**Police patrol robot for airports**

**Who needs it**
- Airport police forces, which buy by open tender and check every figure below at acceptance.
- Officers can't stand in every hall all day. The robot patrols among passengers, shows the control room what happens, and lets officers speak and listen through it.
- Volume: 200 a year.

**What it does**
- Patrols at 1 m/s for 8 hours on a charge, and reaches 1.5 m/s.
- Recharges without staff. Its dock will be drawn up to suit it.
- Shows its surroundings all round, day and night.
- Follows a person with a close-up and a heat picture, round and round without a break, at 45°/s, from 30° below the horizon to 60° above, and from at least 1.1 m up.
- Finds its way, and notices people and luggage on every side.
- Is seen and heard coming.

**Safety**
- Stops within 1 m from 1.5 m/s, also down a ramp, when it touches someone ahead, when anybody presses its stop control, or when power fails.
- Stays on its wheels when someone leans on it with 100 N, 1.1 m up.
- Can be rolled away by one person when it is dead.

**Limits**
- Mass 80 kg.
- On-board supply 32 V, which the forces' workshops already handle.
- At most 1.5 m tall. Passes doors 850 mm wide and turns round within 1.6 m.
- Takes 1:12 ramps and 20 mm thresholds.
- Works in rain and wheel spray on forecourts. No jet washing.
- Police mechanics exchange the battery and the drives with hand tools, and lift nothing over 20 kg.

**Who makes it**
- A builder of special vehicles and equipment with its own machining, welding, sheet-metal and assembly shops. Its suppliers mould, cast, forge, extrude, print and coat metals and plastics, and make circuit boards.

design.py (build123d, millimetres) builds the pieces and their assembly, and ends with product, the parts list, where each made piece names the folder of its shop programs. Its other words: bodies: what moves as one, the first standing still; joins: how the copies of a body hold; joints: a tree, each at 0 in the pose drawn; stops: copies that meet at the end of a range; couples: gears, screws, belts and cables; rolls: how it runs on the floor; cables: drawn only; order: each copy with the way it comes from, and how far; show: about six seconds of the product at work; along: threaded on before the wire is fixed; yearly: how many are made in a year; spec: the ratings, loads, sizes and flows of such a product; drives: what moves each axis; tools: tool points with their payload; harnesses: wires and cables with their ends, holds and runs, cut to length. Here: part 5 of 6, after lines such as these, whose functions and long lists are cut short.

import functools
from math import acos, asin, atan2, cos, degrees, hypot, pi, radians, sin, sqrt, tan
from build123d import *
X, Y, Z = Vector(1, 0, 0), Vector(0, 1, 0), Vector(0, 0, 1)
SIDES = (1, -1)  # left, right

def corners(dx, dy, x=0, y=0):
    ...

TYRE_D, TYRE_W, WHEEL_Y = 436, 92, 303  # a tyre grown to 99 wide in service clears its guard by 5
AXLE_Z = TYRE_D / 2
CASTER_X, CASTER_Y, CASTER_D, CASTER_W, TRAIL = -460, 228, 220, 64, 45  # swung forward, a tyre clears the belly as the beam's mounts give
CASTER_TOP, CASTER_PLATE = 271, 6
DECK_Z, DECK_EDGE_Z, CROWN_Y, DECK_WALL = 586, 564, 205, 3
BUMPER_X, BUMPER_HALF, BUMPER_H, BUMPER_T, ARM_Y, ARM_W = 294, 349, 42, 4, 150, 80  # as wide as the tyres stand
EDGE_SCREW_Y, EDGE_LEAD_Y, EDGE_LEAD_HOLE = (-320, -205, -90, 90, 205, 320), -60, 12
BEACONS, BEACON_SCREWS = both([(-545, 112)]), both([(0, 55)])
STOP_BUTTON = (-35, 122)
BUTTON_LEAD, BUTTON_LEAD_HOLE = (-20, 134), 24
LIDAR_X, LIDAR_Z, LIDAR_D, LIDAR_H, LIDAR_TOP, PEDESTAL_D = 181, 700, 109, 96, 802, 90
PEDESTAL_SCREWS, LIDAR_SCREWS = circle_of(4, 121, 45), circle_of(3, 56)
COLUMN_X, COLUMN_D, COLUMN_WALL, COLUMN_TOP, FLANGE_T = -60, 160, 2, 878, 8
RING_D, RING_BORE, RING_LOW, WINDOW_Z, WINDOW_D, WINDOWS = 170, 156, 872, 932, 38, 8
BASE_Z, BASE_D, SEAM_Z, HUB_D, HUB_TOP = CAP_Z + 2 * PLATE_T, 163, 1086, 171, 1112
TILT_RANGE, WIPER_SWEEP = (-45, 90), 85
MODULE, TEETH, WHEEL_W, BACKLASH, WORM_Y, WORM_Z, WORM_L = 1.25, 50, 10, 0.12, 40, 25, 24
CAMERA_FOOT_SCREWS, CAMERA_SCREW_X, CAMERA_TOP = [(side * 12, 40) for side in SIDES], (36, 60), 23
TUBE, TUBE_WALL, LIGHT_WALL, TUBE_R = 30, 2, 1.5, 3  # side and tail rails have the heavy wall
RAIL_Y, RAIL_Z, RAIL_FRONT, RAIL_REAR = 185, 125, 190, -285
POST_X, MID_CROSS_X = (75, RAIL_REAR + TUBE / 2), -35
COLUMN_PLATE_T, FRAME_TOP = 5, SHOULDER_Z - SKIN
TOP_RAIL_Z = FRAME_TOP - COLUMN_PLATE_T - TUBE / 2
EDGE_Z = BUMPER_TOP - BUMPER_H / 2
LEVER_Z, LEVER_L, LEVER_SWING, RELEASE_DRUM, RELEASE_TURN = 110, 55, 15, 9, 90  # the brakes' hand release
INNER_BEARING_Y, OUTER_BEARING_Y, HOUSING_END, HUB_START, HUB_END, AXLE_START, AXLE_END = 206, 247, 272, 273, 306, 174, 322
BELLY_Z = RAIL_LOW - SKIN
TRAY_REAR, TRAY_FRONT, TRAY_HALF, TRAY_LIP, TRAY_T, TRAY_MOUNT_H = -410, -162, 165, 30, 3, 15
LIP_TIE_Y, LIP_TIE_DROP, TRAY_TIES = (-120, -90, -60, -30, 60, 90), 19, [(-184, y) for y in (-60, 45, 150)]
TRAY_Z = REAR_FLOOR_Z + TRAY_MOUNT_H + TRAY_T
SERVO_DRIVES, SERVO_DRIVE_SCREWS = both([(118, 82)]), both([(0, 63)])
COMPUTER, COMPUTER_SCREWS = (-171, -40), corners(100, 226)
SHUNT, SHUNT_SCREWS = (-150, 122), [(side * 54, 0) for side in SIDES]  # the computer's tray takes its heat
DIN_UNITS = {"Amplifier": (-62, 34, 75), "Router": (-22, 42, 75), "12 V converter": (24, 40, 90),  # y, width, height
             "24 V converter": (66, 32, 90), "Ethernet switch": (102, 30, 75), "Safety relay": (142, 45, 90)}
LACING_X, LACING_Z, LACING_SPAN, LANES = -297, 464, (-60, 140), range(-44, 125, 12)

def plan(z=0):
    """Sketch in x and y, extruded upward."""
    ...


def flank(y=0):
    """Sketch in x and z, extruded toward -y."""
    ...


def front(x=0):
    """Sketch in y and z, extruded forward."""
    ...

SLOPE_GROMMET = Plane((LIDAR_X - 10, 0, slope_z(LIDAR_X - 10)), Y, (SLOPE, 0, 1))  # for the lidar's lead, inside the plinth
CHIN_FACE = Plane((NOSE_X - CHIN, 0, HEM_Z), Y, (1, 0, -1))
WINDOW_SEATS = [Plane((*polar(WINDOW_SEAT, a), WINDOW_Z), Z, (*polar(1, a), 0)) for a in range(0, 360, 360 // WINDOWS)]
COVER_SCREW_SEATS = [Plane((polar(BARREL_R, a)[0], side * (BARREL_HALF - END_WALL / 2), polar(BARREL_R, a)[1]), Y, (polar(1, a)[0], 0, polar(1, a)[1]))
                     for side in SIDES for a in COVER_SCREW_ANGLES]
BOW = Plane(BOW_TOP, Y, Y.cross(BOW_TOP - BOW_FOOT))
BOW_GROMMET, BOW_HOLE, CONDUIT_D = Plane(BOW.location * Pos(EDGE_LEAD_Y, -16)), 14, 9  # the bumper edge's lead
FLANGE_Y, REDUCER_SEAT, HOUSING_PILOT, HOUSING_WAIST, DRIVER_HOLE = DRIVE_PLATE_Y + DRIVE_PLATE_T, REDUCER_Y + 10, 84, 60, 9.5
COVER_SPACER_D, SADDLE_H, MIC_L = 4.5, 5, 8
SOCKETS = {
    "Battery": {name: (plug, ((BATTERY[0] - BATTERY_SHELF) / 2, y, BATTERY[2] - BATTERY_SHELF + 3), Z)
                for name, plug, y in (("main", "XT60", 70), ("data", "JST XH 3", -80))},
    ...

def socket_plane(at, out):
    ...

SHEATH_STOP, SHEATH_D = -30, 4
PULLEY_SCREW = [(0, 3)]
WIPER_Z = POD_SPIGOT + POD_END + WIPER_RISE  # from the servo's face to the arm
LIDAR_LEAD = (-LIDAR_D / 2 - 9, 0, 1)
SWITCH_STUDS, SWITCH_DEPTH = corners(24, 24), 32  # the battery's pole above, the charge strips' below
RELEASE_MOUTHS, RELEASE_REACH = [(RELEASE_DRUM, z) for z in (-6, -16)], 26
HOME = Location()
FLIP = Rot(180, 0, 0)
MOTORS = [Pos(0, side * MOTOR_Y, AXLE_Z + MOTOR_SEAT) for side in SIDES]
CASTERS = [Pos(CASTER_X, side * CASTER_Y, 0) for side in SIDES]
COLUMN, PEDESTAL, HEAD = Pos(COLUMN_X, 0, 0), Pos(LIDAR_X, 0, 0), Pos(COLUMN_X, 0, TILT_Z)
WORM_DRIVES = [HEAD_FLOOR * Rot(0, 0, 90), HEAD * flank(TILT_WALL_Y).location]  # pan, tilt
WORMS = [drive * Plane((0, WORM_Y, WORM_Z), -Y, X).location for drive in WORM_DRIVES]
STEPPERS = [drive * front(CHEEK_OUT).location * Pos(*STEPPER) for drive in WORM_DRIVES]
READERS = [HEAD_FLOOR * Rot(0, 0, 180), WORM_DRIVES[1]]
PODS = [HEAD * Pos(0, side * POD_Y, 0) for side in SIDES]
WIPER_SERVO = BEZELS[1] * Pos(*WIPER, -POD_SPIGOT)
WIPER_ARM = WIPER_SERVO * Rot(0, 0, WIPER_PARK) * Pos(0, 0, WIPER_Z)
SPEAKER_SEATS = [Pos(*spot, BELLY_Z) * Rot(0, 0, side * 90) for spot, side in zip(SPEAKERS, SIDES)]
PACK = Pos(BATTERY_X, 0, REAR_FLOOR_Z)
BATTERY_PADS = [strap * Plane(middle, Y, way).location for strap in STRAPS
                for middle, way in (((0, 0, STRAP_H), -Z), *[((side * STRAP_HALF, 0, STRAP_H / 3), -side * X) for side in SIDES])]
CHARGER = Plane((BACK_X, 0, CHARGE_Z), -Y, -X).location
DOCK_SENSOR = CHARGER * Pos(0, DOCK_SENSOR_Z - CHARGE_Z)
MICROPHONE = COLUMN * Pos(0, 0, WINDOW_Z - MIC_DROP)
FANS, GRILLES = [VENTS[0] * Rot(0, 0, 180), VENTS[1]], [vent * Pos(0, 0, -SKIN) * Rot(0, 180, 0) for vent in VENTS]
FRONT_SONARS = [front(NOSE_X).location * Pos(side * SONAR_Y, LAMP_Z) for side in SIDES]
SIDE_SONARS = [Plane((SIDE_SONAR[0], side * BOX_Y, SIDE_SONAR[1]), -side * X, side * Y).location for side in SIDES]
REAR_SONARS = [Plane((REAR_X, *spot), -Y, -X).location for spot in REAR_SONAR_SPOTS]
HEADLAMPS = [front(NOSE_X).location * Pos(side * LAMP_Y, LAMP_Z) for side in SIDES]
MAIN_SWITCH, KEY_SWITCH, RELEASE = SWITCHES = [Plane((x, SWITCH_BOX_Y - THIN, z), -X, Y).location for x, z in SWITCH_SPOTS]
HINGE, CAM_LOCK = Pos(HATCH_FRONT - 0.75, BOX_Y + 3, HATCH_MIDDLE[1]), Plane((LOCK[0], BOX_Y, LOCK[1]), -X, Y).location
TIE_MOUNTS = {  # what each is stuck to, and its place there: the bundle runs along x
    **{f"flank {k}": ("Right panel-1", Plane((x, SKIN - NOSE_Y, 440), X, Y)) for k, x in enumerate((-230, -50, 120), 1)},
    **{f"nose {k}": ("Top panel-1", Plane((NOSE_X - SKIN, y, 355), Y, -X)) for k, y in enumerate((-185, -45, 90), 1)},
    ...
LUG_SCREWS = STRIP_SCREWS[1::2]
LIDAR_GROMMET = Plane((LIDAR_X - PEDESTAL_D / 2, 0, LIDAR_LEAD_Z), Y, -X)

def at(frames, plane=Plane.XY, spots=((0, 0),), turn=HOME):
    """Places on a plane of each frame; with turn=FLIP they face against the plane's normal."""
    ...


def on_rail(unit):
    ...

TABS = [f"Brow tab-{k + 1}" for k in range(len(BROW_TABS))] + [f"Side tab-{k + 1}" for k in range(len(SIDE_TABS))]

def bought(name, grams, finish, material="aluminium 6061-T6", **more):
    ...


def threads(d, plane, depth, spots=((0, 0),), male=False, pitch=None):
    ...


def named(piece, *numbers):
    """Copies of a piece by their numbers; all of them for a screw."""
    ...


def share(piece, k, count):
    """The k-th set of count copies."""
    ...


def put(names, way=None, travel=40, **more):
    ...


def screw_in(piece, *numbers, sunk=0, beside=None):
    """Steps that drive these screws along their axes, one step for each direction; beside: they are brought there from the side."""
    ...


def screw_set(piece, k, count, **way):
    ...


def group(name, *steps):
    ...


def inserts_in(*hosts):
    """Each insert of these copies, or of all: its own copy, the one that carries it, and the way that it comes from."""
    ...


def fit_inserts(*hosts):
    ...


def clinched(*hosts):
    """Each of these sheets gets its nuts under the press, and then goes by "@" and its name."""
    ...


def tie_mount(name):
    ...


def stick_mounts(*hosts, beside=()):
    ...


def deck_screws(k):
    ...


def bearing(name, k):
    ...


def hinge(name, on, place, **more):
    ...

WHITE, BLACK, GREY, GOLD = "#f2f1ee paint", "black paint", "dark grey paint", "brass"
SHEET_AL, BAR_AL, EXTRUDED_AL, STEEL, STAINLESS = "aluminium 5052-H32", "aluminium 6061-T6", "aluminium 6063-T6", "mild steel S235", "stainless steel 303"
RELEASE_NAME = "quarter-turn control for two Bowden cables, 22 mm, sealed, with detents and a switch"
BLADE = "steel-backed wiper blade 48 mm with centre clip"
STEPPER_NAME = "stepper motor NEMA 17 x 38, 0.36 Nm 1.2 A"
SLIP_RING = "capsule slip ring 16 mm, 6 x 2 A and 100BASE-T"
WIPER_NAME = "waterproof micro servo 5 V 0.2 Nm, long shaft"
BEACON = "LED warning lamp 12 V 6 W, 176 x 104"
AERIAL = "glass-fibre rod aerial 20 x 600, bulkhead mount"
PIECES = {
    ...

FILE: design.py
    "Release drum": bought(RELEASE_NAME, 30, "zinc steel", "zinc"),
    "Release handle": bought(RELEASE_NAME, 8, "yellow plastic", "PA6-GF30"),
    "Stop button": bought("latching stop button 22 mm, 2 NC", 35, "red plastic", "PA6", threads=threads(22, plan(), -16, male=True, pitch=1)),
    "Button ground": bought("self-adhesive yellow ring 60 x 30 x 0.5 for a stop button", 1.5, "yellow plastic", "PET"),
    "Headlamp": bought("LED headlamp 62 mm, 12 V 5 W", 90, "chrome", threads=threads(50, plan(), -14, male=True, pitch=1.5)),
    "Front sonar": bought("twin ultrasonic sensor 58 x 58, 5 V", 35, "white plastic", "ABS"),
    "Side sonar": bought("twin ultrasonic sensor 36 x 66, 5 V", 30, "white plastic", "ABS"),
    "Rear sonar": bought("sealed flush ultrasonic sensor M22, 5 V", 12, "white plastic", "ABS", threads=threads(22, plan(), -14, male=True, pitch=1)),
    "Dock sensor": bought("sealed infrared time-of-flight depth sensor, 70 x 60 degrees, 2.5 m, serial, 5 V 1 W, with gasket", 35, "black plastic", "ABS"),
    "Aerial": bought(AERIAL, 130, "white plastic", "PBT-GF30"),
    "Aerial mount": bought(AERIAL, 80, "chrome", threads=threads(16, plan(), -16, male=True, pitch=1)),
    "Whip": bought("Wi-Fi whip aerial 136 mm, bulkhead", 15, "black plastic", "brass C360", threads=threads(6, plan(), -11, male=True)),
    "Satellite aerial": bought("GNSS aerial 116 x 84, stud mount", 180, "white plastic", "ASA", threads=threads(12, plan(), -14, male=True)),
    "Beacon base": bought(BEACON, 150, "chrome", threads=threads(4, plan(), 9, BEACON_SCREWS)),
    "Red lens": bought(BEACON, 70, "#b5202a plastic", "PC"),
    "Blue lens": bought(BEACON, 70, "#2a3f9c plastic", "PC"),
    "Lidar": bought("16-line lidar 109 mm, PoE 12 W", 870, "#141c26 plastic", threads=threads(4, plan(), 8, LIDAR_SCREWS)),
    "Video encoder": bought("4-channel video encoder with microphone input and lamp outputs, PoE 10 W", 90, GREY),
    "Microphone": bought("electret microphone capsule in a rubber boot 15 x 8, with screened lead", 2, "black rubber", "rubber EPDM"),
    "Ring camera": bought("sealed wide-angle camera 38 mm, 12 V 1 W", 30, "black plastic", "ABS"),
    "Ring lamp": bought("sealed infrared lamp 38 mm, 12 V 1 W", 25, "#26262a plastic", "ABS"),
    "Slip ring": bought(SLIP_RING, 12, "black plastic", "ABS"),
    "Slip ring rotor": bought(SLIP_RING, 4, "black plastic", "ABS"),
    "Encoder ring": bought("magnetic encoder ring 44 x 52 x 3.5", 9, "blackened steel", STEEL),
    "Read head": bought("absolute magnetic encoder read head, 5 V", 5, "black plastic", "ABS"),
    "Stepper": bought(STEPPER_NAME, 210, BLACK, threads=threads(3, plan(), -4.5, corners(31, 31))),
    "Stepper rotor": bought(STEPPER_NAME, 70, "steel", "steel C45"),
    "Motor pulley": bought("GT2 pulley, 16 teeth, bore 5", 4, "aluminium", threads=threads(3, front(2.5), 4, PULLEY_SCREW)),
    "Worm pulley": bought("GT2 pulley, 32 teeth, bore 8", 12, "aluminium", threads=threads(3, front(4), 8, PULLEY_SCREW)),
    "Belt": bought("GT2 toothed belt 130 x 6", 1.2, "black rubber", "rubber CR"),
    "Zoom camera": bought("10x zoom network camera block with second video input, 12 V 4 W", 160, "black plastic", threads=threads(3, plan(CAMERA_TOP), -6, [(x, 0) for x in CAMERA_SCREW_X])),
    "Thermal camera": bought("thermal camera core 384 x 288, 12 V 2 W", 140, "black plastic", threads=threads(3, plan(CAMERA_TOP), -6, [(x, 0) for x in CAMERA_SCREW_X])),
    "Zoom window": bought("black-masked glass window 107 x 87 x 3", 60, "#101012 plastic", "glass"),
    "Thermal window": bought("germanium window in a black carrier 107 x 87 x 3", 70, "#101012 plastic", "glass"),
    "Wiper servo": bought(WIPER_NAME, 12, "black plastic", "ABS"),
    "Wiper shaft": bought(WIPER_NAME, 4, "steel", STAINLESS, threads=threads(3, plan(WIPER_Z + 1.4), -7)),
    "Wiper blade": bought(BLADE, 1, "black rubber", "rubber EPDM"),
    "Blade holder": bought(BLADE, 2, "stainless steel", "stainless steel 304"),
}

BODIES = {
    "chassis": named("Side rail", 1, 2),
    "pan": ["Pan hub-1", "Head housing-1", "Head cover-1", "Slip ring rotor-1", "Slip ring fork-1", "Board bracket-1", "Head board-1",
            "Neck O-ring-1", "Cover seal-1", *[copy for copy, _, _ in inserts_in("Board bracket-1")],
            *[copy for piece in ("Pan bearing outer", "Read head", "Worm carrier", "Motor plate", "Stepper", "Belt", "Bearing cup",
                                 "Tilt bearing outer", "Tilt seal") for copy in named(piece, 1, 2)],
            *[copy for piece in ("Worm bearing outer", "Carrier dowel", "Board screw", "Cover spacer") for copy in share(piece, 1, 4)],
            *[copy for piece in ("Neck screw", "Carrier screw", "Motor plate screw", "Stepper screw", "Reader screw", "Bracket screw",
                                 "Fork screw", "Stop screw", "Cover screw") for copy in named(piece)]],
    "tilt": ["Tilt shaft-1", "Clutch plate-2", "Encoder ring-2", "Worm wheel-2", "Clutch washer-2", "Clutch spring-2", "Clutch nut-2",
             "Thermal camera-1", "Zoom camera-1", "Thermal window-1", "Zoom window-1", "Left sunshield-1", "Right sunshield-1", "Wiper servo-1",
             "Tab washer-2", *share("Clutch lining", 2, 2), *share("Lining pin", 2, 3), *share("Clutch screw", 2, 2), *named("Wire grommet", 1, 2),
             "Wiper O-ring-1", *named("Pod stop"), *named("Stop nut", 1, 2), *share("Pod gasket", 1, 4), *named("Shaft grommet", 1, 2),
             *[copy for piece in ("Tilt bearing inner", "Pod hub", "Pod body", "Pod bezel", "Pod cap", "Camera bracket") for copy in named(piece, 1, 2)],
             *[copy for piece in ("Pod hub screw", "Set screw", "Pod screw", "Shield screw", "Camera screw", "Servo screw") for copy in named(piece)]],
    "wiper": ["Wiper shaft-1", "Wiper arm-1", "Wiper spring-1", "Blade holder-1", "Wiper blade-1", "Wiper screw-1"],
    "hatch": ["Hatch-1", "Hatch leaf-1", "Lock body-1", "Lock nut-1"],
    "lock": ["Lock cam-1"],
    "brake release": ["Release drum-1", "Release handle-1"],
}
JOINTS = [
    hinge("pan", "chassis", COLUMN * Pos(0, 0, SEAM_Z)),
    hinge("tilt", "pan", HEAD * flank().location, range=TILT_RANGE),
    hinge("wiper", "tilt", WIPER_SERVO * FLIP, range=[0, WIPER_SWEEP]),
    hinge("hatch", "chassis", HINGE * FLIP, range=[0, 100], after={"lock": 90}, holds_by="hand"),
    hinge("lock", "hatch", CAM_LOCK * FLIP, range=[0, 90], holds_by=["Lock body-1", "Lock cam-1"]),
    hinge("brake release", "chassis", RELEASE * FLIP, range=[0, RELEASE_TURN], holds_by=["Release housing-1", "Release drum-1"]),
]
COUPLES, CABLES = [], []
DRIVES = [{"joint": "wiper", "by": ["Wiper servo-1", "Wiper shaft-1"], "rated": 0.1, "peak": 0.2, "speed": 180}]
JOINS = [
    *[[f"{panel}-1", "Top panel-1", "weld"] for panel in ("Left panel", "Right panel", "Rear panel", "Plinth wall", "Plinth top")],  # TIG, tight
    *[[f"{panel}-1", "Left panel-1", "weld"] for panel in ("Rear panel", "Hinge leaf")],
    *[[tab, "Top panel-1", "weld"] for tab in share("Side tab", 1, 6) + share("Brow tab", 1, 2)],
    ["Rear panel-1", "Right panel-1", "weld"], ["Plinth top-1", "Plinth wall-1", "weld"], ["Hatch leaf-1", "Hatch-1", "weld"],
    *[[f"{post} {end}-1", f"{post} tube-1", "weld"] for post in ("Pedestal", "Column") for end in ("foot", "top")],
    # rivet nuts are upset behind the wall; the sheet flows into the groove of clinch nuts and standoffs
    *[[copy, host, "crimp" if "rivet" in copy else "weld" if "Weld" in copy else "press"] for copy, host, _ in inserts_in()],
    *[[f"{unit}-1", "DIN rail-1", "snap"] for unit in DIN_UNITS],
    *[[insert, "Camera ring-1", "glue"] for insert in share("Ring camera", 1, 4) + share("Ring lamp", 1, 4)],
    ["Button ground-1", "Front deck-1", "glue"],
    ["Collar-1", "Front deck-1", "glue"], ["Collar seal-1", "Column tube-1", "press"], ["Lidar cap-1", "Lidar-1", "glue"],
    *[[tie_mount(name), host, "glue"] for name, (host, _) in TIE_MOUNTS.items()],
    ["Bow grommet-1", "Belly plate-1", "press"], ["Column grommet-1", "Column top-1", "press"], ["Lidar grommet-1", "Pedestal tube-1", "press"],
    *[[grommet, "Tilt shaft-1", "press"] for grommet in named("Shaft grommet", 1, 2) + named("Wire grommet", 1, 2)],
    *[[foam, "Belly plate-1", "glue"] for foam in (*named("Side gasket", 1, 2), *named("Corner gasket", 1, 2), "Back gasket-1", "Bow gasket-1")],
    ["Pan seal-1", "Base ring-1", "press"], ["Slip ring-1", "Spindle-1", "glue"], ["Button grommet-1", "Top panel-1", "press"],
    ["Cover seal-1", "Head housing-1", "glue"], ["Seam seal-1", "Front deck-1", "glue"], ["Coaming-1", "Top panel-1", "glue"],
    ["Neck O-ring-1", "Pan hub-1", "press"], ["Microphone vent-1", "Camera ring-1", "glue"], ["Microphone-1", "Camera ring-1", "glue"],
    *[[foam, f"Battery strap-{k}", "glue"] for k in (1, 2) for foam in share("Battery pad", k, 3)],
    ["Switch box-1", "Left panel-1", "glue"], ["Aerial carrier-1", "Lid-1", "glue"],  # elastic polyurethane, which seals and lets the lid grow
    ["Floor seal-1", "Left panel-1", "glue"], ["Floor seal-2", "Right panel-1", "glue"], ["Chin grille-1", "Top panel-1", "snap"],
    *[[f"Aerial-{k}", f"Aerial mount-{k}", "glue"] for k in (1, 2)],  # the rod comes bonded into its mount
    ["Thermal window-1", "Pod bezel-1", "glue"], ["Zoom window-1", "Pod bezel-2", "glue"],
    ["Wiper spring-1", "Wiper arm-1", "weld"], ["Blade holder-1", "Wiper spring-1", "crimp"],  # two spot welds
]
for k, side in enumerate(("left", "right"), 1):
    wheel, motor, lever, caster, roller = (f"{side} {part}" for part in ("wheel", "motor", "brake lever", "caster", "caster wheel"))
    BODIES[wheel] = [*[f"{piece}-{k}" for piece in ("Axle", "Seal sleeve", "Hub key", "Coupling key", "Wheel hub", "Axle washer", "Axle nut",
                                                    "Coupling", "Reducer output", "Wheel", "Tyre", "Valve", "Wheel disc", "Hub cap")],
                     *share("Axle bearing inner", k, 2), *share("Wheel bolt", k, 4), *share("Wheel washer", k, 4), *share("Coupling screw", k, 2)]
    BODIES[lever] = [f"Brake lever-{k}"]
    BODIES[motor] = [f"Drive rotor-{k}", f"Reducer input-{k}", f"Input screw-{k}"]
    BODIES[caster] = [f"Caster fork-{k}"]
    BODIES[roller] = [f"Caster rim-{k}", f"Caster tyre-{k}"]
    JOINTS += [hinge(wheel, "chassis", Plane((0, SIDES[k - 1] * WHEEL_Y, AXLE_Z), Z, Y).location),
               hinge(motor, "chassis", MOTORS[k - 1]),
               hinge(lever, "chassis", MOTORS[k - 1] * flank().location * Pos(0, LEVER_Z), range=[0, LEVER_SWING]),
               hinge(caster, "chassis", CASTERS[k - 1] * Pos(0, 0, CASTER_TOP - 16)),
               hinge(roller, caster, CASTERS[k - 1] * Plane((-TRAIL, 0, CASTER_D / 2), Z, Y).location)]
    COUPLES += [{"follows": motor, "drive": wheel, "ratio": 30 * SIDES[k - 1], "between": [f"Reducer input-{k}", f"Reducer output-{k}"], "unit": True},
                {"follows": lever, "drive": "brake release", "ratio": LEVER_SWING / RELEASE_TURN, "cable": True}]
    drum, mouth = ((RELEASE * Pos(-reach, *RELEASE_MOUTHS[k - 1])).position for reach in (0, RELEASE_REACH))
    eye = (MOTORS[k - 1] * Pos(0, 0, LEVER_Z + LEVER_L)).position
    CABLES += [{"d": SHEATH_D, "finish": "black rubber",  # Bowden cable: with both brakes lifted the robot is rolled by hand
                "through": [["brake release", drum, X], ["chassis", mouth, X], ["chassis", (POST_X[1], mouth.Y - 12, mouth.Z), (1, -0.3, 0)],
                            ["chassis", eye + X * (SHEATH_STOP - 15), X], [lever, eye - X * 2, X]]}]
    DRIVES += [{"joint": wheel, "by": [f"Drive motor-{k}", f"Drive rotor-{k}"], "rated": 20, "peak": 40, "speed": 525, "brake": True}]
    JOINS += [  # the frame is MAG welded in a jig
        *[[member, f"Side rail-{k}", "weld"] for member in ("Cross tube-1", "Cross tube-2", "Front tube-1", f"Drive plate-{k}", *share("Post", k, 2))],
        *[[member, f"Top rail-{k}", "weld"] for member in ("Column plate-1", *share("Post", k, 2))],
        [f"Drive plate-{k}", f"Post-{2 * k - 1}", "weld"], ["Cross tube-3", f"Post-{2 * k}", "weld"], [f"Tail rail-{k}", "Cross tube-3", "weld"],
        [f"Bumper horn-{k}", "Front tube-1", "weld"],
        *[[piece, f"Axle-{k}", "press"] for piece in (*share("Axle bearing inner", k, 2), f"Hub key-{k}", f"Coupling key-{k}")],
        *[[piece, f"Axle housing-{k}", "press"] for piece in (*share("Axle bearing outer", k, 2), f"Axle seal-{k}", f"Foam ring-{k}")],
    ]
for k, (axis, wall, hand, speed) in enumerate((("pan", "Pan hub-1", -1, 60), ("tilt", "Head housing-1", 1, 45)), 1):
    worm, motor = f"{axis} worm", f"{axis} motor"
    BODIES[worm] = [f"Worm-{k}", f"Worm pulley-{k}", f"Pulley screw-{2 * k}", *share("Worm bearing inner", k, 2)]
    BODIES[motor] = [f"Stepper rotor-{k}", f"Motor pulley-{k}", f"Pulley screw-{2 * k - 1}"]
    JOINTS += [hinge(worm, "pan", WORMS[k - 1]), hinge(motor, "pan", STEPPERS[k - 1])]
    COUPLES += [{"follows": worm, "drive": axis, "ratio": hand * TEETH, "between": [f"Worm-{k}", f"Worm wheel-{k}"]},
                {"follows": motor, "drive": worm, "between": [f"Motor pulley-{k}", f"Worm pulley-{k}"], "belt": f"Belt-{k}"}]
    DRIVES += [{"joint": axis, "by": [f"Stepper-{k}", f"Stepper rotor-{k}"], "rated": 4, "peak": 5, "speed": speed}]  # the clutch slips at 5 N m
    JOINS += [
        *[[ring, f"Worm-{k}", "press"] for ring in share("Worm bearing inner", k, 2)],
        *[[ring, f"Worm carrier-{k}", "press"] for ring in share("Worm bearing outer", k, 2)],
        *[[dowel, wall, "press"] for dowel in share("Carrier dowel", k, 2)],
        *[[pin, f"Worm wheel-{k}", "press"] for pin in share("Lining pin", k, 3)], [f"Encoder ring-{k}", f"Clutch plate-{k}", "glue"],
        [f"Pan bearing inner-{k}", "Spindle-1", "press"], [f"Pan bearing outer-{k}", "Pan hub-1", "press"],
        [f"Tilt bearing inner-{k}", "Tilt shaft-1", "press"], [f"Bearing cup-{k}", "Head housing-1", "press"],
        [f"Tilt bearing outer-{k}", f"Bearing cup-{k}", "press"], [f"Tilt seal-{k}", f"Bearing cup-{k}", "press"],
    ]


def frame_steps():
    return [put("Side rail-1"), put(named("Cross tube", 1, 2), -Y), put("Side rail-2", -Y), put("Front tube-1", Z), put(share("Post", 1, 4), Z),
            put("Cross tube-3", -X), put(named("Tail rail", 1, 2), -X), put(named("Top rail", 1, 2), Z), put("Drive plate-1", Y),
            put("Drive plate-2", -Y), put("Column plate-1", Z), put(named("Bumper horn", 1, 2), X),
            *fit_inserts("Column plate-1", "Front tube-1", "Cross tube-3", *named("Side rail", 1, 2), *named("Tail rail", 1, 2)),
            *stick_mounts("Column plate-1", "Top rail-1", "Top rail-2", "Post-2")]


def axle_steps(k):
    out = SIDES[k - 1] * Y
    return [group(f"axle {k}", put(f"Axle-{k}"), put(bearing("Axle", 2 * k - 1), -out, 60), put(bearing("Axle", 2 * k), out, 90),
                  put(f"Coupling key-{k}", Z), put(f"Coupling-{k}", -out), *screw_in("Coupling screw", 2 * k)),
            group(f"cartridge {k}", put(f"Axle housing-{k}"), put(f"@axle {k}", out, 140), put(f"Axle circlip-{k}", out, 80),
                  put(f"Seal sleeve-{k}", out, 80), put(f"Axle seal-{k}", out, 80), put(f"Hub key-{k}", Z)),
            put(f"@cartridge {k}", out, 90), *screw_set("Housing screw", k, 4)]


def gear_motor_steps(k):
    """It goes in and out through the service door."""
    out = SIDES[k - 1] * Y
    return [group(f"gear motor {k}", put([f"Reducer {part}-{k}" for part in ("case", "output", "input")]),
                  put([f"Drive motor-{k}", f"Drive rotor-{k}", f"Brake lever-{k}"], Z), *screw_set("Motor screw", k, 4),
                  *screw_in("Input screw", k, sunk=20)),
            put(f"@gear motor {k}", path=[-out * 34, X * 60, -Z * 360]),
            *screw_set("Reducer screw", k, 4, sunk=HOUSING_END - REDUCER_SEAT),
            *screw_in("Coupling screw", 2 * k - 1, sunk=25)]


def wheel_steps(k):
    out = SIDES[k - 1] * Y
    return [put(f"Foam ring-{k}", out, 60), put(f"Wheel hub-{k}", out, 70), put(f"Axle washer-{k}", out), put(f"Axle nut-{k}", out),
            put([f"{piece}-{k}" for piece in ("Wheel", "Tyre", "Valve", "Wheel disc", "Hub cap")], out, 100),
            put(share("Wheel washer", k, 4), out), *screw_set("Wheel bolt", k, 4)]


def chassis_steps():
    return [group("caster beam", put("Caster beam-1"), put(share("Beam mount", 1, 4), Z), put(share("Beam washer", 1, 4), -Z), *screw_in("Beam screw"),
                  *[put([f"Caster {part}-{k}" for part in ("plate", "fork", "rim", "tyre")], -Z) for k in (1, 2)],
                  *screw_in("Caster bolt"), put(share("Caster nut", 1, 8), -Z, 17)),
            put("@caster beam", -Z), *screw_in("Mount screw"),
            *clinched("Belly plate-1", "Rear floor-1", "Electronics tray-1", "Service door-1", "Computer tray-1"),
            group("belly", put("@Belly plate-1"), put("Bow grommet-1", BOW.z_dir), put("Corner gasket-1", Y), put("Corner gasket-2", -Y),
                  put("Back gasket-1", -X)),
            put("@belly", -Z, 230), *screw_in("Belly screw"), *stick_mounts("Belly plate-1", beside=[X * 40, Z * 400]), put("Bow gasket-1", X, 100),
            group("bumper", put("Bumper carrier-1"), put("Bumper edge-1", X), *screw_in("Edge screw")), put("@bumper", X, 140), *screw_in("Bumper screw"),
            put("Fan-2", X), put("Fan grille-2", -X, 20), *screw_set("Fan screw", 2, 4), put(share("Fan nut", 2, 4), X, 70),
            *gear_motor_steps(1), *gear_motor_steps(2), put("Side gasket-1", Y, 90), put("Side gasket-2", -Y, 90),
            group("charger", put("Charge block-1"), put(named("Charge strip", 1, 2), -X), *screw_in("Strip screw"),
                  put(named("Lug nut", 1, 2), X), put(share("Strip nut", 1, 4), X)),
            put("@charger", -X), *screw_in("Block screw"), put("Dock sensor-1", -X), *screw_in("Sensor screw"),
            group("computer", put("@Computer tray-1"), put(["Computer-1", "Shunt regulator-1"], Z), *screw_in("Unit screw")),
            put("@computer", -Z, 80), *screw_in("Tray screw"),
            put("@Rear floor-1", Z), put(share("Tray mount", 1, 4), Z), put("@Electronics tray-1", Z), *screw_in("Tray mount screw"),
            put("DIN rail-1", Z), *screw_in("Rail screw"), put("Lacing bar-1", Z, 70), *screw_in("Lacing screw"),
            *[put(f"{unit}-1", Z) for unit in DIN_UNITS], put(["Power board-1", "Control board-1"], Z), *screw_in("Board screw", *range(5, 17)),
            group("door", put("@Service door-1"), put(named("Speaker", 1, 2) + named("Servo drive", 1, 2), Z), *screw_in("Door unit screw")),
            put("@door", -Z, 45), *screw_in("Door screw")]


def battery_steps():
    """The pack is lowered by its handles through the opening under the lid."""
    return [*[group(f"strap {k}", put(f"Battery strap-{k}"),
                    *[put(foam, Plane(seat).z_dir, 15) for foam, seat in zip(share("Battery pad", k, 3), BATTERY_PADS)]) for k in (1, 2)],
            put("Battery-1", Z, 200), put("@strap 1", Z, 220), put("@strap 2", Z, 220), *screw_in("Strap screw")]


def shell_steps():
    return [*clinched("Top panel-1", "Left panel-1", "Right panel-1", *TABS),
            group("hatch", put("Hatch-1"), put(["Hatch leaf-1", "Hinge leaf-1"], Y)),
            group("switch box", put("Switch box-1"), put(["Main switch-1", "Key switch-1"], -Y), put(["Release housing-1", "Release drum-1"], -Y),
                  put(share("Panel nut", 1, 3), Y), put("Release handle-1", Y)),
            group("shell", put("@Top panel-1"), *[put(f"@{side} panel-1", path=[-X * 60, -Z * 350]) for side in ("Left", "Right")],
                  put("Rear panel-1", -Z), put("Plinth wall-1", Z), put("Plinth top-1", Z),
                  *[put(f"@{tab}", Z) for tab in TABS], put("@hatch", Y, 20), put(["Coaming-1", "Button grommet-1"], Z),
                  put("Lidar grommet-2", path=[SLOPE_GROMMET.z_dir * 8, Z * 80]), put("Chin grille-1", CHIN_FACE.z_dir),
                  put("Lock body-1", Y), put("Lock nut-1", -Y), put("Lock cam-1", -Y), *stick_mounts("Top panel-1", beside=[-X * 80, -Z * 300]),
                  put("@switch box", -Y), put("Floor seal-1", -Y), put("Floor seal-2", Y),
                  put(named("Rear sonar", 1, 2), -X), put(named("Panel nut", 5, 6), X),
                  put(named("Headlamp", 1, 2) + named("Front sonar", 1, 2), X), put(named("Headlamp nut", 1, 2), -X),
                  put("Guard-1", Y), put("Guard-2", -Y), *screw_set("Sonar screw", 1, 8), *screw_in("Guard screw"),
                  *stick_mounts("Left panel-1", "Right panel-1"), put("Fan-1", -Y), put("Fan grille-1", Y), *screw_set("Fan screw", 1, 4),
                  put(share("Fan nut", 1, 4), -Y)),
            put("@shell", Z, 420), *screw_in("Shell screw"), put("Side sonar-1", Y), put("Side sonar-2", -Y), *screw_set("Sonar screw", 2, 8)]


def column_steps():
    cartridges = [f"{('Ring camera', 'Ring lamp')[k % 2]}-{k // 2 + 1}" for k in range(WINDOWS)]
    return [group("pedestal", put("Pedestal tube-1"), put("Pedestal foot-1", -Z), put("Pedestal top-1", Z), put("Lidar-1", Z),
                  *screw_in("Vent screw"), *screw_in("Lidar screw"), put("Lidar cap-1", Z)),
            put("@pedestal", Z), put("Lidar grommet-1", -X), *screw_in("Pedestal screw"),
            group("column", put("Column tube-1"), put("Column foot-1", -Z), put("Column top-1", Z)), put("@column", Z), *screw_in("Foot screw"),
            group("front deck", put("Front deck-1"), put("Button ground-1", Z), put(["Collar-1", "Stop button-1"], Z, 50), put("Panel nut-4", -Z, 50), put("Seam seal-1", -X)),
            put("@front deck", Z, 380), *deck_screws(1), put("Collar seal-1", Z, 250),
            put("Column grommet-1", Z), put("Video encoder-1", Z), *screw_in("Encoder screw"),
            group("camera ring", put("Camera ring-1"), *[put(copy, path=[-X * 20, -Z * 50]) for copy in ("Microphone vent-1", "Microphone-1")],
                  *[put(cartridge, seat.z_dir) for cartridge, seat in zip(cartridges, WINDOW_SEATS)]),
            put("@camera ring", Z), put("Ring cap-1", Z), *screw_in("Tie screw")]


def worm_drive(k):
    way, up = Plane(WORMS[k - 1]).z_dir, Plane(WORM_DRIVES[k - 1]).z_dir
    return [group(f"worm {k}", put(f"Worm-{k}"), put(bearing("Worm", 2 * k - 1), -way), put(bearing("Worm", 2 * k), way)),
            group(f"worm drive {k}", put(f"Worm carrier-{k}"), put(f"@worm {k}", way, 70), put(f"Motor plate-{k}", way),
                  *screw_set("Motor plate screw", k, 2), put([f"Stepper-{k}", f"Stepper rotor-{k}"], -way), *screw_set("Stepper screw", k, 4),
                  put([f"Motor pulley-{k}", f"Worm pulley-{k}"], way), *screw_set("Pulley screw", k, 2, sunk=5),
                  put(f"Belt-{k}", in_place="wound")),  # the closed belt goes on together with its two pulleys
            group(f"worm wheel {k}", put(f"Worm wheel-{k}"), put(share("Lining pin", k, 3), up)),
            group(f"clutch {k}", put(f"Clutch plate-{k}"),
                  *[put(copy, up) for copy in (f"Encoder ring-{k}", f"Clutch lining-{2 * k - 1}", f"@worm wheel {k}", f"Clutch lining-{2 * k}",
                                               f"Clutch washer-{k}", f"Clutch spring-{k}", f"Tab washer-{k}", f"Clutch nut-{k}")])]


def pod_groups(k):
    out, camera = SIDES[k - 1] * Y, ("Thermal", "Zoom")[k - 1]
    wiper = [put("Wiper O-ring-1", -X), put(["Wiper servo-1", "Wiper shaft-1"], -X), *screw_in("Servo screw"),
             put("@wiper", X), *screw_in("Wiper screw")]
    return [group(f"pod {k}", put(f"Pod body-{k}"), put(f"Pod hub-{k}", path=[out * 18, -X * 130]), *screw_set("Pod hub screw", k, 4),
                  *screw_in("Pod stop", k), put(f"Stop nut-{k}", path=[out * 10, X * 70])),
            group(f"camera {k}", put(f"Pod bezel-{k}"), put(f"{camera} window-1", X), put(f"Pod gasket-{k}", -X), *wiper * (k == 2),
                  put(f"Camera bracket-{k}", -X), *screw_set("Camera screw", k + 2, 2), put(f"{camera} camera-1", -X, 70), *screw_set("Camera screw", k, 2))]


def head_steps():
    outs = list(enumerate((Y, -Y), 1))
    return [*worm_drive(1), *worm_drive(2),
            group("wiper", put("Wiper arm-1"), put("Wiper spring-1", -X), put(["Blade holder-1", "Wiper blade-1"], Plane(WIPER_ARM).x_dir)),
            *pod_groups(1), *pod_groups(2),
            group("tilt housing", put("Head housing-1"), *[put(f"Bearing cup-{k}", out) for k, out in outs],
                  put("Read head-2", -Y), *screw_set("Reader screw", 2, 2), *screw_in("Stop screw"),
                  put("@clutch 2", Z, 120), put("Tilt shaft-1", Y, 220),
                  *[step for k, out in outs for step in (put(bearing("Tilt", k), out, 50), put(f"Tilt seal-{k}", out))],
                  *screw_set("Clutch screw", 2, 2), put(named("Wire grommet", 1, 2), -Z, 15), put("@worm drive 2", Z, 70),
                  put(share("Carrier dowel", 2, 2), Y), *screw_set("Carrier screw", 2, 2)),
            group("head board", put("Board bracket-1"), *fit_inserts("Board bracket-1"), put("Head board-1", -X), *screw_set("Board screw", 1, 4)),
            group("head base", put("Head plate-1"), put("Base ring-1", Z), *screw_in("Base screw"), put("Pan seal-1", Z)),
            # The spindle's flange stands on the anvil. A slotted plate on it backs the lower outer ring while the hub is pressed on,
            # and the upper bearing is pressed by both rings at once.
            group("head", put("Spindle-1"), put(bearing("Pan", 1), Z, 100), put("Pan hub-1", Z, 100), put(bearing("Pan", 2), Z, 80),
                  put("Spindle circlip-1", Z, 60), put("Neck O-ring-1", Z, 50), put("Read head-1", Z), *screw_set("Reader screw", 1, 2),
                  put("@clutch 1", Z, 45), *screw_set("Clutch screw", 1, 2), put(["Slip ring-1", "Slip ring rotor-1"], Z),
                  put("Slip ring fork-1", Z), *screw_in("Fork screw"), put("@head board", Z, 60), *screw_in("Bracket screw"),
                  put("@worm drive 1", path=[-X * 9, Z * 60]), put(share("Carrier dowel", 1, 2), -Z), *screw_set("Carrier screw", 1, 2),
                  put("@tilt housing", Z, 130), *screw_in("Neck screw"), put("@head base", -Z, 60), *screw_in("Spindle screw"),
                  *[put(f"@pod {k}", out) for k, out in outs], *screw_in("Set screw"), put("@camera 1", X, 90), put("@camera 2", X, 90),
                  *[put(f"Shaft grommet-{k}", path=[out * 10, -X * 120]) for k, out in outs],
                  put(named("Pod gasket", 3, 4), -X), put(named("Pod cap", 1, 2), -X), *screw_in("Pod screw"),
                  put("Cover seal-1", Z, 90), *[put(f"Cover spacer-{k}", seat.z_dir, 10) for k, seat in enumerate(COVER_SCREW_SEATS, 1)],
                  put("Head cover-1", Z, 90), *screw_in("Cover screw"),
                  put("Left sunshield-1", -X, 260), put("Right sunshield-1", -X, 260), *screw_in("Shield screw")),
            put("@head", Z), *[step for k, out in outs for step in (put(share("Head washer", k, 2), out), *screw_set("Head screw", k, 2, beside=out * 40))]]


def lid_steps():
    return [*clinched("Aerial carrier-1"),
            group("lid", put("Lid-1"), put("@Aerial carrier-1", -Z, 80), *screw_in("Lid screw"), put(["Beacon base-1", "Red lens-1"], Z),
                  put(["Beacon base-2", "Blue lens-1"], Z), *screw_in("Beacon screw"), *[put([f"Aerial mount-{k}", f"Aerial-{k}"], Z) for k in (1, 2)],
                  put(["Whip-1", "Satellite aerial-1"], Z), put(named("Aerial washer", 1, 2), -Z),
                  put(named("Aerial nut", 1, 2) + ["Whip nut-1", "Satellite nut-1"], -Z), *stick_mounts("Aerial carrier-1")),
            put("@lid", Z, 60), *deck_screws(2)]


# ---------------------------------------------------------------- Wiring
LAN = "TX+ TX- RX+ RX-"
HEADERS = {  # the nets on each board's connectors, from pin 1
    "Power board": {
        "J1": "GND +32V", "J2": "GND +36V_DOCK", "J3": "GND +32V_RIGHT", "J4": "GND +32V_LEFT",
        "J5": "+32V_TO_12 +12V +12V GND GND GND", "J6": "+32V_TO_24 +24V GND GND",
        "J7": "+12V_CONTROL GND", "J8": "+12V_COMPUTER GND", "J9": "+12V_AUDIO GND", "J10": "+12V_ROUTER GND",
        "J11": "+24V_HEAD GND", "J12": "+24V_LAN GND", "J13": "+24V_SAFETY GND", "J14": "GND +32V_SHUNT"},
    "Control board": {
        "J1": "+12V_CONTROL GND", "J2": "VBUS USB_DM USB_DP GND GND", "J3": "CANH CANL GND CANH CANL GND", "J4": "RS485_A RS485_B GND",
        "J5": "RS485_A RS485_B", "J6": "+5V PING1 ECHO1 GND +5V PING2 ECHO2 GND +12V_LAMPS LAMPS +12V_LAMPS LAMPS",
        "J7": "+5V PING3 ECHO3 GND +5V PING5 ECHO5 GND +12V_FANS FANS", "J8": "+5V PING4 ECHO4 GND +5V PING6 ECHO6 GND",
        "J9": "+5V DOCK_TX DOCK_RX GND +12V_FANS FANS", "J10": "+12V_RED RED +12V_BLUE BLUE", "J11": "TRIPPED GND PERMIT"},
    "Head board": {
        "J1": f"+24V_HEAD GND RS485_A RS485_B {LAN} +24V_MOTORS GND", "J2": "PAN_A1 PAN_A2 PAN_B2 PAN_B1", "J3": "TILT_A1 TILT_A2 TILT_B2 TILT_B1",
        "J4": "+5V SSI_CLOCK PAN_ANGLE GND", "J5": "+5V SSI_CLOCK TILT_ANGLE GND",
        "J6": f"+12V GND {LAN} VIDEO GND +5V_WIPER WIPER GND", "J7": "+12V GND VIDEO GND"},
}

UNITS = {"Battery": [PACK], "Servo drive": at(HOME, plan(BELLY_Z), SERVO_DRIVES), "Drive motor": MOTORS,
         "Computer": [Pos(*COMPUTER, BELLY_Z)], **{unit: [on_rail(unit)] for unit in DIN_UNITS},
         "Key switch": [KEY_SWITCH], "Release housing": [RELEASE], "Shunt regulator": [Pos(*SHUNT, BELLY_Z)],
         "Rear sonar": REAR_SONARS, "Dock sensor": [DOCK_SENSOR], "Microphone": [MICROPHONE],
         "Video encoder": [COLUMN * Pos(0, 0, COLUMN_TOP)], "Ring camera": [COLUMN * seat.location for seat in WINDOW_SEATS[::2]],
         "Ring lamp": [COLUMN * seat.location for seat in WINDOW_SEATS[1::2]], "Front sonar": FRONT_SONARS, "Side sonar": SIDE_SONARS,
         "Headlamp": HEADLAMPS, "Fan": FANS, "Speaker": SPEAKER_SEATS, "Stop button": [Pos(*STOP_BUTTON, DECK_Z)],
         "Stepper": STEPPERS, "Read head": READERS, "Thermal camera": PODS[:1], "Zoom camera": PODS[1:], "Wiper servo": [WIPER_SERVO]}
SWITCH_POSTS = at(MAIN_SWITCH, plan(-SWITCH_DEPTH), SWITCH_STUDS, FLIP)
SIGNAL_COLOURS = ("white", "yellow", "green", "blue", "orange", "violet", "grey", "brown")


def socket(unit, name="io", k=1, **more):
    plug, mouth, out = SOCKETS[unit][name]
    seat = Plane(UNITS[unit][k - 1] * socket_plane(mouth, out).location)
    return {"on": f"{unit}-{k}", "by": plug, "at": seat.origin, "out": seat.z_dir, "row": seat.x_dir, **more}


def header(board, ref, **more):
    return {"board": f"{board} board-1", "ref": ref, **more}


def nets_of(board, ref):
    return HEADERS[f"{board} board"][ref].split()


def tail(copy, place, out, by="lead"):
    return {"on": copy, "by": by, "at": place, "out": out}


def lug(copy, d, place, out):
    return {"on": copy, "by": f"ring M{d}", "at": place.position, "out": out, "row": Plane(place).z_dir}


def tie(copy, place, along):
    return {"tie": copy, "at": place, "along": along}


def saddles(d, *names):
    """Ties for a bundle of that diameter on these mounts."""
    return {name: tie(tie_mount(name), seat.offset(SADDLE_H + d / 2).origin, seat.x_dir) for name, (_, seat) in TIE_MOUNTS.items() if name in names}


def colour(net, pin):
    return "black" if net == "GND" else "red" if net[0] == "+" else SIGNAL_COLOURS[pin % len(SIGNAL_COLOURS)]


def wires(nets, a, b, size, amps, first=1, onto=1):
    """One wire a net, from pin first of end a and pin onto of end b onward."""
    nets = nets.split() if isinstance(nets, str) else nets
    return [[net, f"{a}.{first + k}", f"{b}.{onto + k}", f"{size} {colour(net, k)}", amps] for k, net in enumerate(nets)]


def cable(kind, d, a="a", b="b", nets="", amps=0.1, first=1, pins=range(1, 9)):
    cores = [[net, str(first + k), str(pin), colour(net, k), amps] for k, (net, pin) in enumerate(zip(nets.split(), pins))]
    return {"kind": kind, "d": d, "from": a, "to": b, **({"cores": cores} if cores else {"amps": amps})}


def lead(name, after, a, b, *via, holds=(), cover=None, **conductors):
    """A harness without branches, from end a to end b."""
    run = loom("a", *via, "b", cover=cover) if cover else ["a", *via, "b"]
    return {"name": name, "after": after, "ends": {"a": a, "b": b}, "holds": dict(holds), "runs": [run], **conductors}


def outlet(name, ref, b, size, amps, *via, **more):
    a = header("Power", ref, keyed="a kind of plug for each voltage, and a numbered sleeve")
    return lead(name, "Control board-1", a, b, *via, wires=wires(nets_of("Power", ref), "a", "b", size, amps), **more)


def loom(*via, cover="braid"):
    return {"via": via, "cover": cover}


def rail_tie(side, x, d, rise=0):
    """On a top rail's inner face, behind the column plate."""
    return tie(f"Top rail-{SIDES.index(side) + 1}", (x, side * (RAIL_Y - (TUBE + d) / 2), TOP_RAIL_Z + rise), X)


def post_ties(side, d):
    return {f"post {k}": tie(f"Post-{2 - side}", (POST_X[0], side * (RAIL_Y - (TUBE + d) / 2), z), -Z) for k, z in enumerate((410, 300), 1)}


def lane(k, d):
    return {f"lane {k}": tie("Lacing bar-1", (LACING_X, LANES[k], LACING_Z + d / 2), -X)}


def edge_tie(k, d):
    """Upright, on the electronics tray's front lip."""
    return {"edge": tie("Electronics tray-1", (TRAY_FRONT + d / 2, LIP_TIE_Y[k], TRAY_Z - LIP_TIE_DROP), Z)}


def grommet(copy, seat, name="grommet", **more):
    return {name: {"by": copy, "at": seat.offset(-2).origin, "along": seat.z_dir, **more}}


def cut_to_length(harness):
    """Writes the cut list's free lengths into the runs, one after each end or hold but the last."""
    lengths, runs = iter(CUT_LIST[harness["name"]]), []
    for run in harness["runs"]:
        run = run if isinstance(run, dict) else {"via": run}
        *way, last = run["via"]
        runs.append({**run, "via": [item for stop in way for item in ([stop, next(lengths)] if isinstance(stop, str) else [stop])] + [last]})
    return {**harness, "runs": runs}


PATCH = ("slim Cat6 patch cable", 4)
LAN_PINS = (1, 2, 3, 6)  # 100BASE-TX


def tray_harnesses():
    after = "Control board-1"
    return [
        *[outlet(unit, ref, socket(unit, name), size, amps, (-266, LANES[k], 452), f"lane {k}", holds=lane(k, d), cover="twisted")
          for unit, name, ref, size, amps, k, d in (
              ("Amplifier", "supply", "J9", "AWG20", 3, 2, 4), ("Router", "supply", "J10", "AWG22", 0.7, 3, 3.5),
              ("12 V converter", "io", "J5", "AWG16", 5.6, 5, 9), ("24 V converter", "io", "J6", "AWG18", 3.2, 7, 6.5),
              ("Ethernet switch", "supply", "J12", "AWG22", 1.3, 11, 3.5), ("Safety relay", "supply", "J13", "AWG22", 1.5, 12, 3.5))],
        outlet("Control supply", "J7", header("Control", "J1"), "AWG20", 2.5, (-240, -60, 405)),
        outlet("Computer supply", "J8", socket("Computer", "supply"), "AWG18", 5, (-220, -30, 415), "edge", (-60, 30, 220),
               holds=edge_tie(3, 4.5), cover="twisted"),
        outlet("Shunt lead", "J14", socket("Shunt regulator"), "AWG16 silicone", 3, (-178, 15, 405), "edge", (-135, 100, 220), holds=edge_tie(4, 6),
               cover="twisted"),
        lead("Computer LAN", after, socket("Computer", "lan"), socket("Ethernet switch", "lan2"), (-45, 10, 215), "edge", (-200, 88, 450), "lane 9",
             holds={**edge_tie(5, 4), **lane(9, 4)}, cables=[cable(*PATCH)]),
        lead("Router LAN", after, socket("Router", "lan"), socket("Ethernet switch", "lan5"), (-422, 40, 490), cables=[cable(*PATCH)]),
        lead("USB", after, socket("Computer", "usb"), header("Control", "J2"), (-45, -110, 215), "edge", (-235, -105, 440),
             holds=edge_tie(1, 3.5), cables=[cable("USB cable", 3.5)]),
        lead("Audio", after, socket("Computer", "audio"), socket("Amplifier", "audio"), (-55, -30, 215), "edge", (-200, -55, 450), "lane 1",
             holds={**edge_tie(2, 3), **lane(1, 3)}, cables=[cable("audio cable", 3)]),
        lead("Safety status", after, header("Control", "J11"), socket("Safety relay", "status"), (-225, -40, 465), "lane 4", (-385, 100, 505),
             holds=lane(4, 3.5), cables=[cable("3x0.14 cable", 3.5, nets=HEADERS["Control board"]["J11"])]),
    ]


def chassis_harnesses():
    astern, channels = nets_of("Control", "J9"), "EDGE11 EDGE12 EDGE21 EDGE22"
    rings, joint = at(CHARGER, plan(-3.2), LUG_SCREWS, FLIP), Vector(150, -110, 250)
    motor_leads = [
        lead(f"{side} {name}", "Control board-1", socket("Drive motor", name, k), socket("Servo drive", name, k),
             Vector(90, socket("Servo drive", name, k)["at"].Y, 300), cables=[cable(kind, d, nets=nets, amps=amps)])
        for k, side in enumerate(("Left", "Right"), 1)
        for name, kind, d, nets, amps in (("motor", "5x1.0 cable", 7, "U V W BRAKE+ BRAKE-", 7),
                                          ("encoder", "6x0.14 screened cable", 5, "+5V GND A+ A- B+ B-", 0.1))]
    return [
        *motor_leads,
        {"name": "Drive supply", "after": "Control board-1",
         "ends": {"fuse L": header("Power", "J4"), "fuse R": header("Power", "J3"), "relay": socket("Safety relay", "drives"),
                  "left": socket("Servo drive", "supply"), "right": socket("Servo drive", "supply", 2),
                  **{f"safety {k}": socket("Servo drive", "safety", k) for k in (1, 2)}},
         "holds": {"fork": {"at": (-205, 40, 425), "along": (0, 0.8, 0.6)}, "rail": rail_tie(1, -190, 11), **lane(14, 7),
                   **saddles(11, "supply 1", "supply 2"), **post_ties(1, 11)},
         "runs": [["fuse L", "fork"], ["fuse R", "fork"], loom("fork", (-235, 130, 480), "rail"), ["relay", "lane 14", "rail"],
                  loom("rail", "supply 1", "supply 2", "post 1", "post 2"),
                  loom("post 2", (120, 80, 240), "left", cover="twisted"), loom("post 2", (150, 0, 245), "right", cover="twisted"),
                  ["post 2", (125, 110, 225), "safety 1"], ["post 2", (135, 20, 225), "safety 2"]],
         "wires": wires(nets_of("Power", "J4"), "fuse L", "left", "AWG16 silicone", 9)
         + wires(nets_of("Power", "J3"), "fuse R", "right", "AWG16 silicone", 9),
         "cables": [cable("4x0.25 screened cable", 4.5, "relay", f"safety {k}", f"STO{k}A STO{k}B +24V_BRAKE{k} GND", 0.3, 4 * k - 3) for k in (1, 2)]},
        {"name": "Signal loom", "after": "Control board-1",
         "ends": {"can": header("Control", "J3"), "amplifier": socket("Amplifier", "out"), "relay": socket("Safety relay", "edge"),
                  **{f"drive {k}": socket("Servo drive", "can", k) for k in (1, 2)}, **{f"speaker {k}": socket("Speaker", k=k) for k in (1, 2)},
                  "edge": {"by": "JST SM 4", "at": joint, "out": -X, "mates": "Bumper lead.b"}},
         "holds": {"fork": {"at": (-240, -135, 475), "along": (0.6, -0.8, 0.2)}, "rail": rail_tie(-1, -190, 9), **lane(0, 3.7), **lane(6, 4),
                   **saddles(9, "signal 1", "signal 2"), **post_ties(-1, 9)},
         "runs": [["amplifier", "lane 0", "fork"], ["relay", (-400, 90, 515), "lane 6", (-255, -20, 485), "fork"], ["can", (-285, -115, 440), "fork"],
                  loom("fork", "rail", "signal 1", "signal 2", "post 1", "post 2"), ["post 2", (150, -20, 225), "drive 1"],
                  ["post 2", (110, -100, 235), "drive 2"], loom("post 2", (60, -30, 200), "speaker 1", cover="twisted"),
                  loom("post 2", (52, -40, 175), "speaker 2", cover="twisted"), ["post 2", "edge"]],
         "wires": [wire for k in (1, 2) for wire in wires(f"SOUND{k}+ SOUND{k}-", "amplifier", f"speaker {k}", "AWG22", 1.4, 2 * k - 1)],
         "cables": [*[cable("3x0.14 twisted CAN cable", 3.5, "can", f"drive {k}", "CANH CANL GND", first=3 * k - 2) for k in (1, 2)],
                    cable("4x0.14 cable", 4, "relay", "edge", channels)]},
        {"name": "Bumper lead", "after": "@bumper", "holds": grommet("Bow grommet-1", BOW_GROMMET),
         "ends": {"a": tail("Bumper edge-1", (BUMPER_X, EDGE_LEAD_Y, EDGE_Z), -X),
                  "b": {"by": "JST SM 4", "at": joint, "out": X, "mates": "Signal loom.edge", "fitted_in_place": True}},
         "runs": [loom("a", "grommet", cover="conduit 6"), ["grommet", (200, -70, 200), "b"]],
         "cables": [cable("4x0.14 cable", 4, nets=channels)]},
        {"name": "Charge lead", "after": "@charger",
         "ends": {"plus": lug("Lug nut-1", 4, rings[0], Y), "minus": lug("Lug nut-2", 4, rings[1], Y),
                  **{name: {**lug("Main switch-1", 6, stud, -Z), "after": "@shell"} for name, stud in zip(("in", "out"), SWITCH_POSTS[2:])},
                  "board": header("Power", "J2", after="Control board-1", keyed="the only XT30 with its pins on the board")},
         "holds": {**saddles(6, "charge"), **saddles(3, "switch 1", "switch 2"), "fork": {"at": (-225, 195, 315), "along": Z}},
         "runs": [["plus", "charge"], ["minus", "charge"], ["charge", (-255, 120, 280), "fork"], ["fork", "switch 1", (-415, 198, 348), "in"],
                  ["fork", (-215, 175, 395), (-185, 90, 425), "board"],
                  ["out", (-385, 210, 362), "switch 2", (-212, 178, 402), (-183, 90, 430), "board"]],
         "wires": [["GND", "board.1", "minus.1", "AWG16 silicone black", 10], ["+36V_STRIP", "plus.1", "in.1", "AWG16 silicone red", 10],
                   ["+36V_DOCK", "out.1", "board.2", "AWG16 silicone red", 10]]},
        {"name": "Back wall", "after": "Control board-1", "holds": edge_tie(0, 4),
         "ends": {"a": header("Control", "J9"), "sensor": socket("Dock sensor"), "fan": socket("Fan", k=2)},
         "runs": [loom("a", (-190, -122, 395), "edge"), ["edge", (-220, -118, 275), "fan"],
                  loom("edge", (-200, -70, 250), (-255, -10, 190), "sensor", cover="twisted")],
         "wires": wires(astern[:4], "a", "sensor", "AWG26", 0.2) + wires(astern[4:], "a", "fan", "AWG22", 0.2, 5)},
    ]


def shell_harnesses():
    nose, left, right = (nets_of("Control", ref) for ref in ("J6", "J7", "J8"))
    mounts = [f"{wall} {k}" for wall in ("flank", "nose") for k in (1, 2, 3)]
    return [
        {"name": "Nose loom", "after": "Fan-1",
         "ends": {"a": header("Control", "J6", after="@shell"), **{f"sonar {k}": socket("Front sonar", k=k) for k in (1, 2)},
                  **{f"lamp {k}": socket("Headlamp", k=k) for k in (1, 2)}},
         "holds": saddles(5.6, *mounts),
         "runs": [loom("a", (-315, -205, 420), *mounts[:3], (215, -232, 380), *mounts[3:]),
                  ["nose 1", (205, -160, 315), "lamp 2"], ["nose 1", (215, -125, 315), "sonar 2"],
                  ["nose 3", (215, 115, 315), "sonar 1"], ["nose 3", (205, 160, 315), "lamp 1"]],
         "wires": [wire for k in (1, 2) for wire in wires(nose[4 * k - 4:4 * k], "a", f"sonar {k}", "AWG26", 0.05, 4 * k - 3)
                   + wires(nose[-2:], "a", f"lamp {k}", "AWG22", 0.45, 2 * k + 7)]},
        {"name": "Left flank", "after": "Side sonar-1",
         "ends": {"a": header("Control", "J7"), "sonar": socket("Side sonar"), "rear": socket("Rear sonar"), "fan": socket("Fan")},
         "holds": {**saddles(4, "vent"), **saddles(3, "left tail"),
                   **{f"tray {k}": tie("Electronics tray-1", (*spot, TRAY_Z + 2.8), Y) for k, spot in enumerate(TRAY_TIES, 1)}},
         "runs": [loom("a", (-195, -135, 380), "tray 1", "tray 2", "tray 3"), ["tray 3", (-195, 220, 345), "vent", (-340, 225, 351), "sonar"],
                  ["tray 3", (-188, 205, 340), "fan"],
                  loom("vent", (-400, 238, 338), "left tail", (-585, 252, 365), (-603, 225, 380), "rear", cover="twisted")],
         "wires": wires(left[:4], "a", "sonar", "AWG26", 0.05) + wires(left[4:8], "a", "rear", "AWG26", 0.05, 5)
         + wires(left[8:], "a", "fan", "AWG22", 0.2, 9)},
        {"name": "Right sonar", "after": "Side sonar-2", "holds": saddles(3, "right tail"),
         "ends": {"a": header("Control", "J8"), "sonar": socket("Side sonar", k=2), "rear": socket("Rear sonar", k=2)},
         "runs": [loom("a", (-370, -150, 395), "sonar", cover="twisted"),
                  loom("a", (-390, -150, 400), (-440, -255, 355), "right tail", (-585, -252, 365), (-603, -225, 380), "rear", cover="twisted")],
         "wires": wires(right[:4], "a", "sonar", "AWG26", 0.05) + wires(right[4:], "a", "rear", "AWG26", 0.05, 5)},
        {"name": "Hatch controls", "after": "@shell",
         "ends": {"relay": socket("Safety relay", "keys"), "key": socket("Key switch"), "release": socket("Release housing")},
         "runs": [["relay", (-405, 180, 465), "key"], ["relay", (-398, 178, 475), "release"]],
         "wires": wires("KEY RESET OVERRIDE", "relay", "key", "AWG24", 0.02) + wires("FREE1 FREE2", "relay", "release", "AWG24", 0.02, 4)},
        {"name": "Battery lead", "after": "@shell",
         "ends": {"pack": socket("Battery", "main", after="@strap 1"), "board": header("Power", "J1"),
                  "in": lug("Main switch-1", 6, SWITCH_POSTS[0], Z), "out": lug("Main switch-1", 6, SWITCH_POSTS[1], Z)},
         "holds": {"post": tie("Post-2", (POST_X[1] - TUBE / 2 - 4.6, RAIL_Y, 440), Z)},
         "runs": [["pack", (-460, 150, 535), "in"], ["pack", (-420, 150, 535), (-320, 185, 500), "post"], ["out", (-360, 198, 495), "post"],
                  ["post", (-275, 155, 395), (-225, 125, 420), "board"]],
         "wires": [["GND", "pack.1", "board.1", "AWG12 silicone black", 26], ["+32V_PACK", "pack.2", "in.1", "AWG12 silicone red", 26],
                   ["+32V", "out.1", "board.2", "AWG12 silicone red", 26]]},
        lead("Battery data", "Battery-1", header("Control", "J4"), socket("Battery", "data"), (-300, -140, 450), (-440, -95, 520),
             cables=[cable("3x0.14 twisted cable", 3.5, nets=HEADERS["Control board"]["J4"])]),
        lead("Lidar", "@pedestal", tail("Lidar-1", Vector(LIDAR_X, 0, LIDAR_Z) + LIDAR_LEAD, -Z), socket("Ethernet switch", "lan1", fitted_in_place=True),
             (106, 0, 640), "grommet", (185, 0, 560), "slope", (110, 60, 425), "lidar 1", "lidar 2", (-220, 105, 470), "lane 10",
             holds={**grommet("Lidar grommet-1", LIDAR_GROMMET, after="Lidar grommet-1"), **grommet("Lidar grommet-2", SLOPE_GROMMET, "slope"),
                    **saddles(4, "lidar 1", "lidar 2"), **lane(10, 4)},
             cables=[cable("black outdoor Cat6 cable", 4, amps=0.3)]),
        lead("Stop button", "@front deck", socket("Stop button"), socket("Safety relay", "button"), (*BUTTON_LEAD, FRAME_TOP), (-45, 142, 480), "stop",
             "lane 13", holds={**saddles(4, "stop"), **lane(13, 4)}, cables=[cable("4x0.25 cable", 4, nets="STOP11 STOP12 STOP21 STOP22")]),
    ]


def pairs(nets, a, b, first):
    """A twisted pair for each two nets, on the same pins at both ends."""
    nets = nets.split()
    return [cable("2x0.08 PTFE flex twisted pair, 100 ohm", 1.5, a, b, " ".join(nets[k:k + 2]), 0.05, first + k, (first + k, first + k + 1))
            for k in range(0, len(nets), 2)]


def video(a, b, first):
    return cable("micro coax 75 ohm", 1.1, a, b, "VIDEO GND", 0.02, first, (first, first + 1))


SLIP_RING_LEADS = {"wires": wires("+24V_HEAD GND", "a", "b", "AWG26 PTFE", 0.4) + wires("+24V_MOTORS GND", "a", "b", "AWG26 PTFE", 0.6, 9, 9),
                   "cables": pairs(f"RS485_A RS485_B {LAN}", "a", "b", 3)}
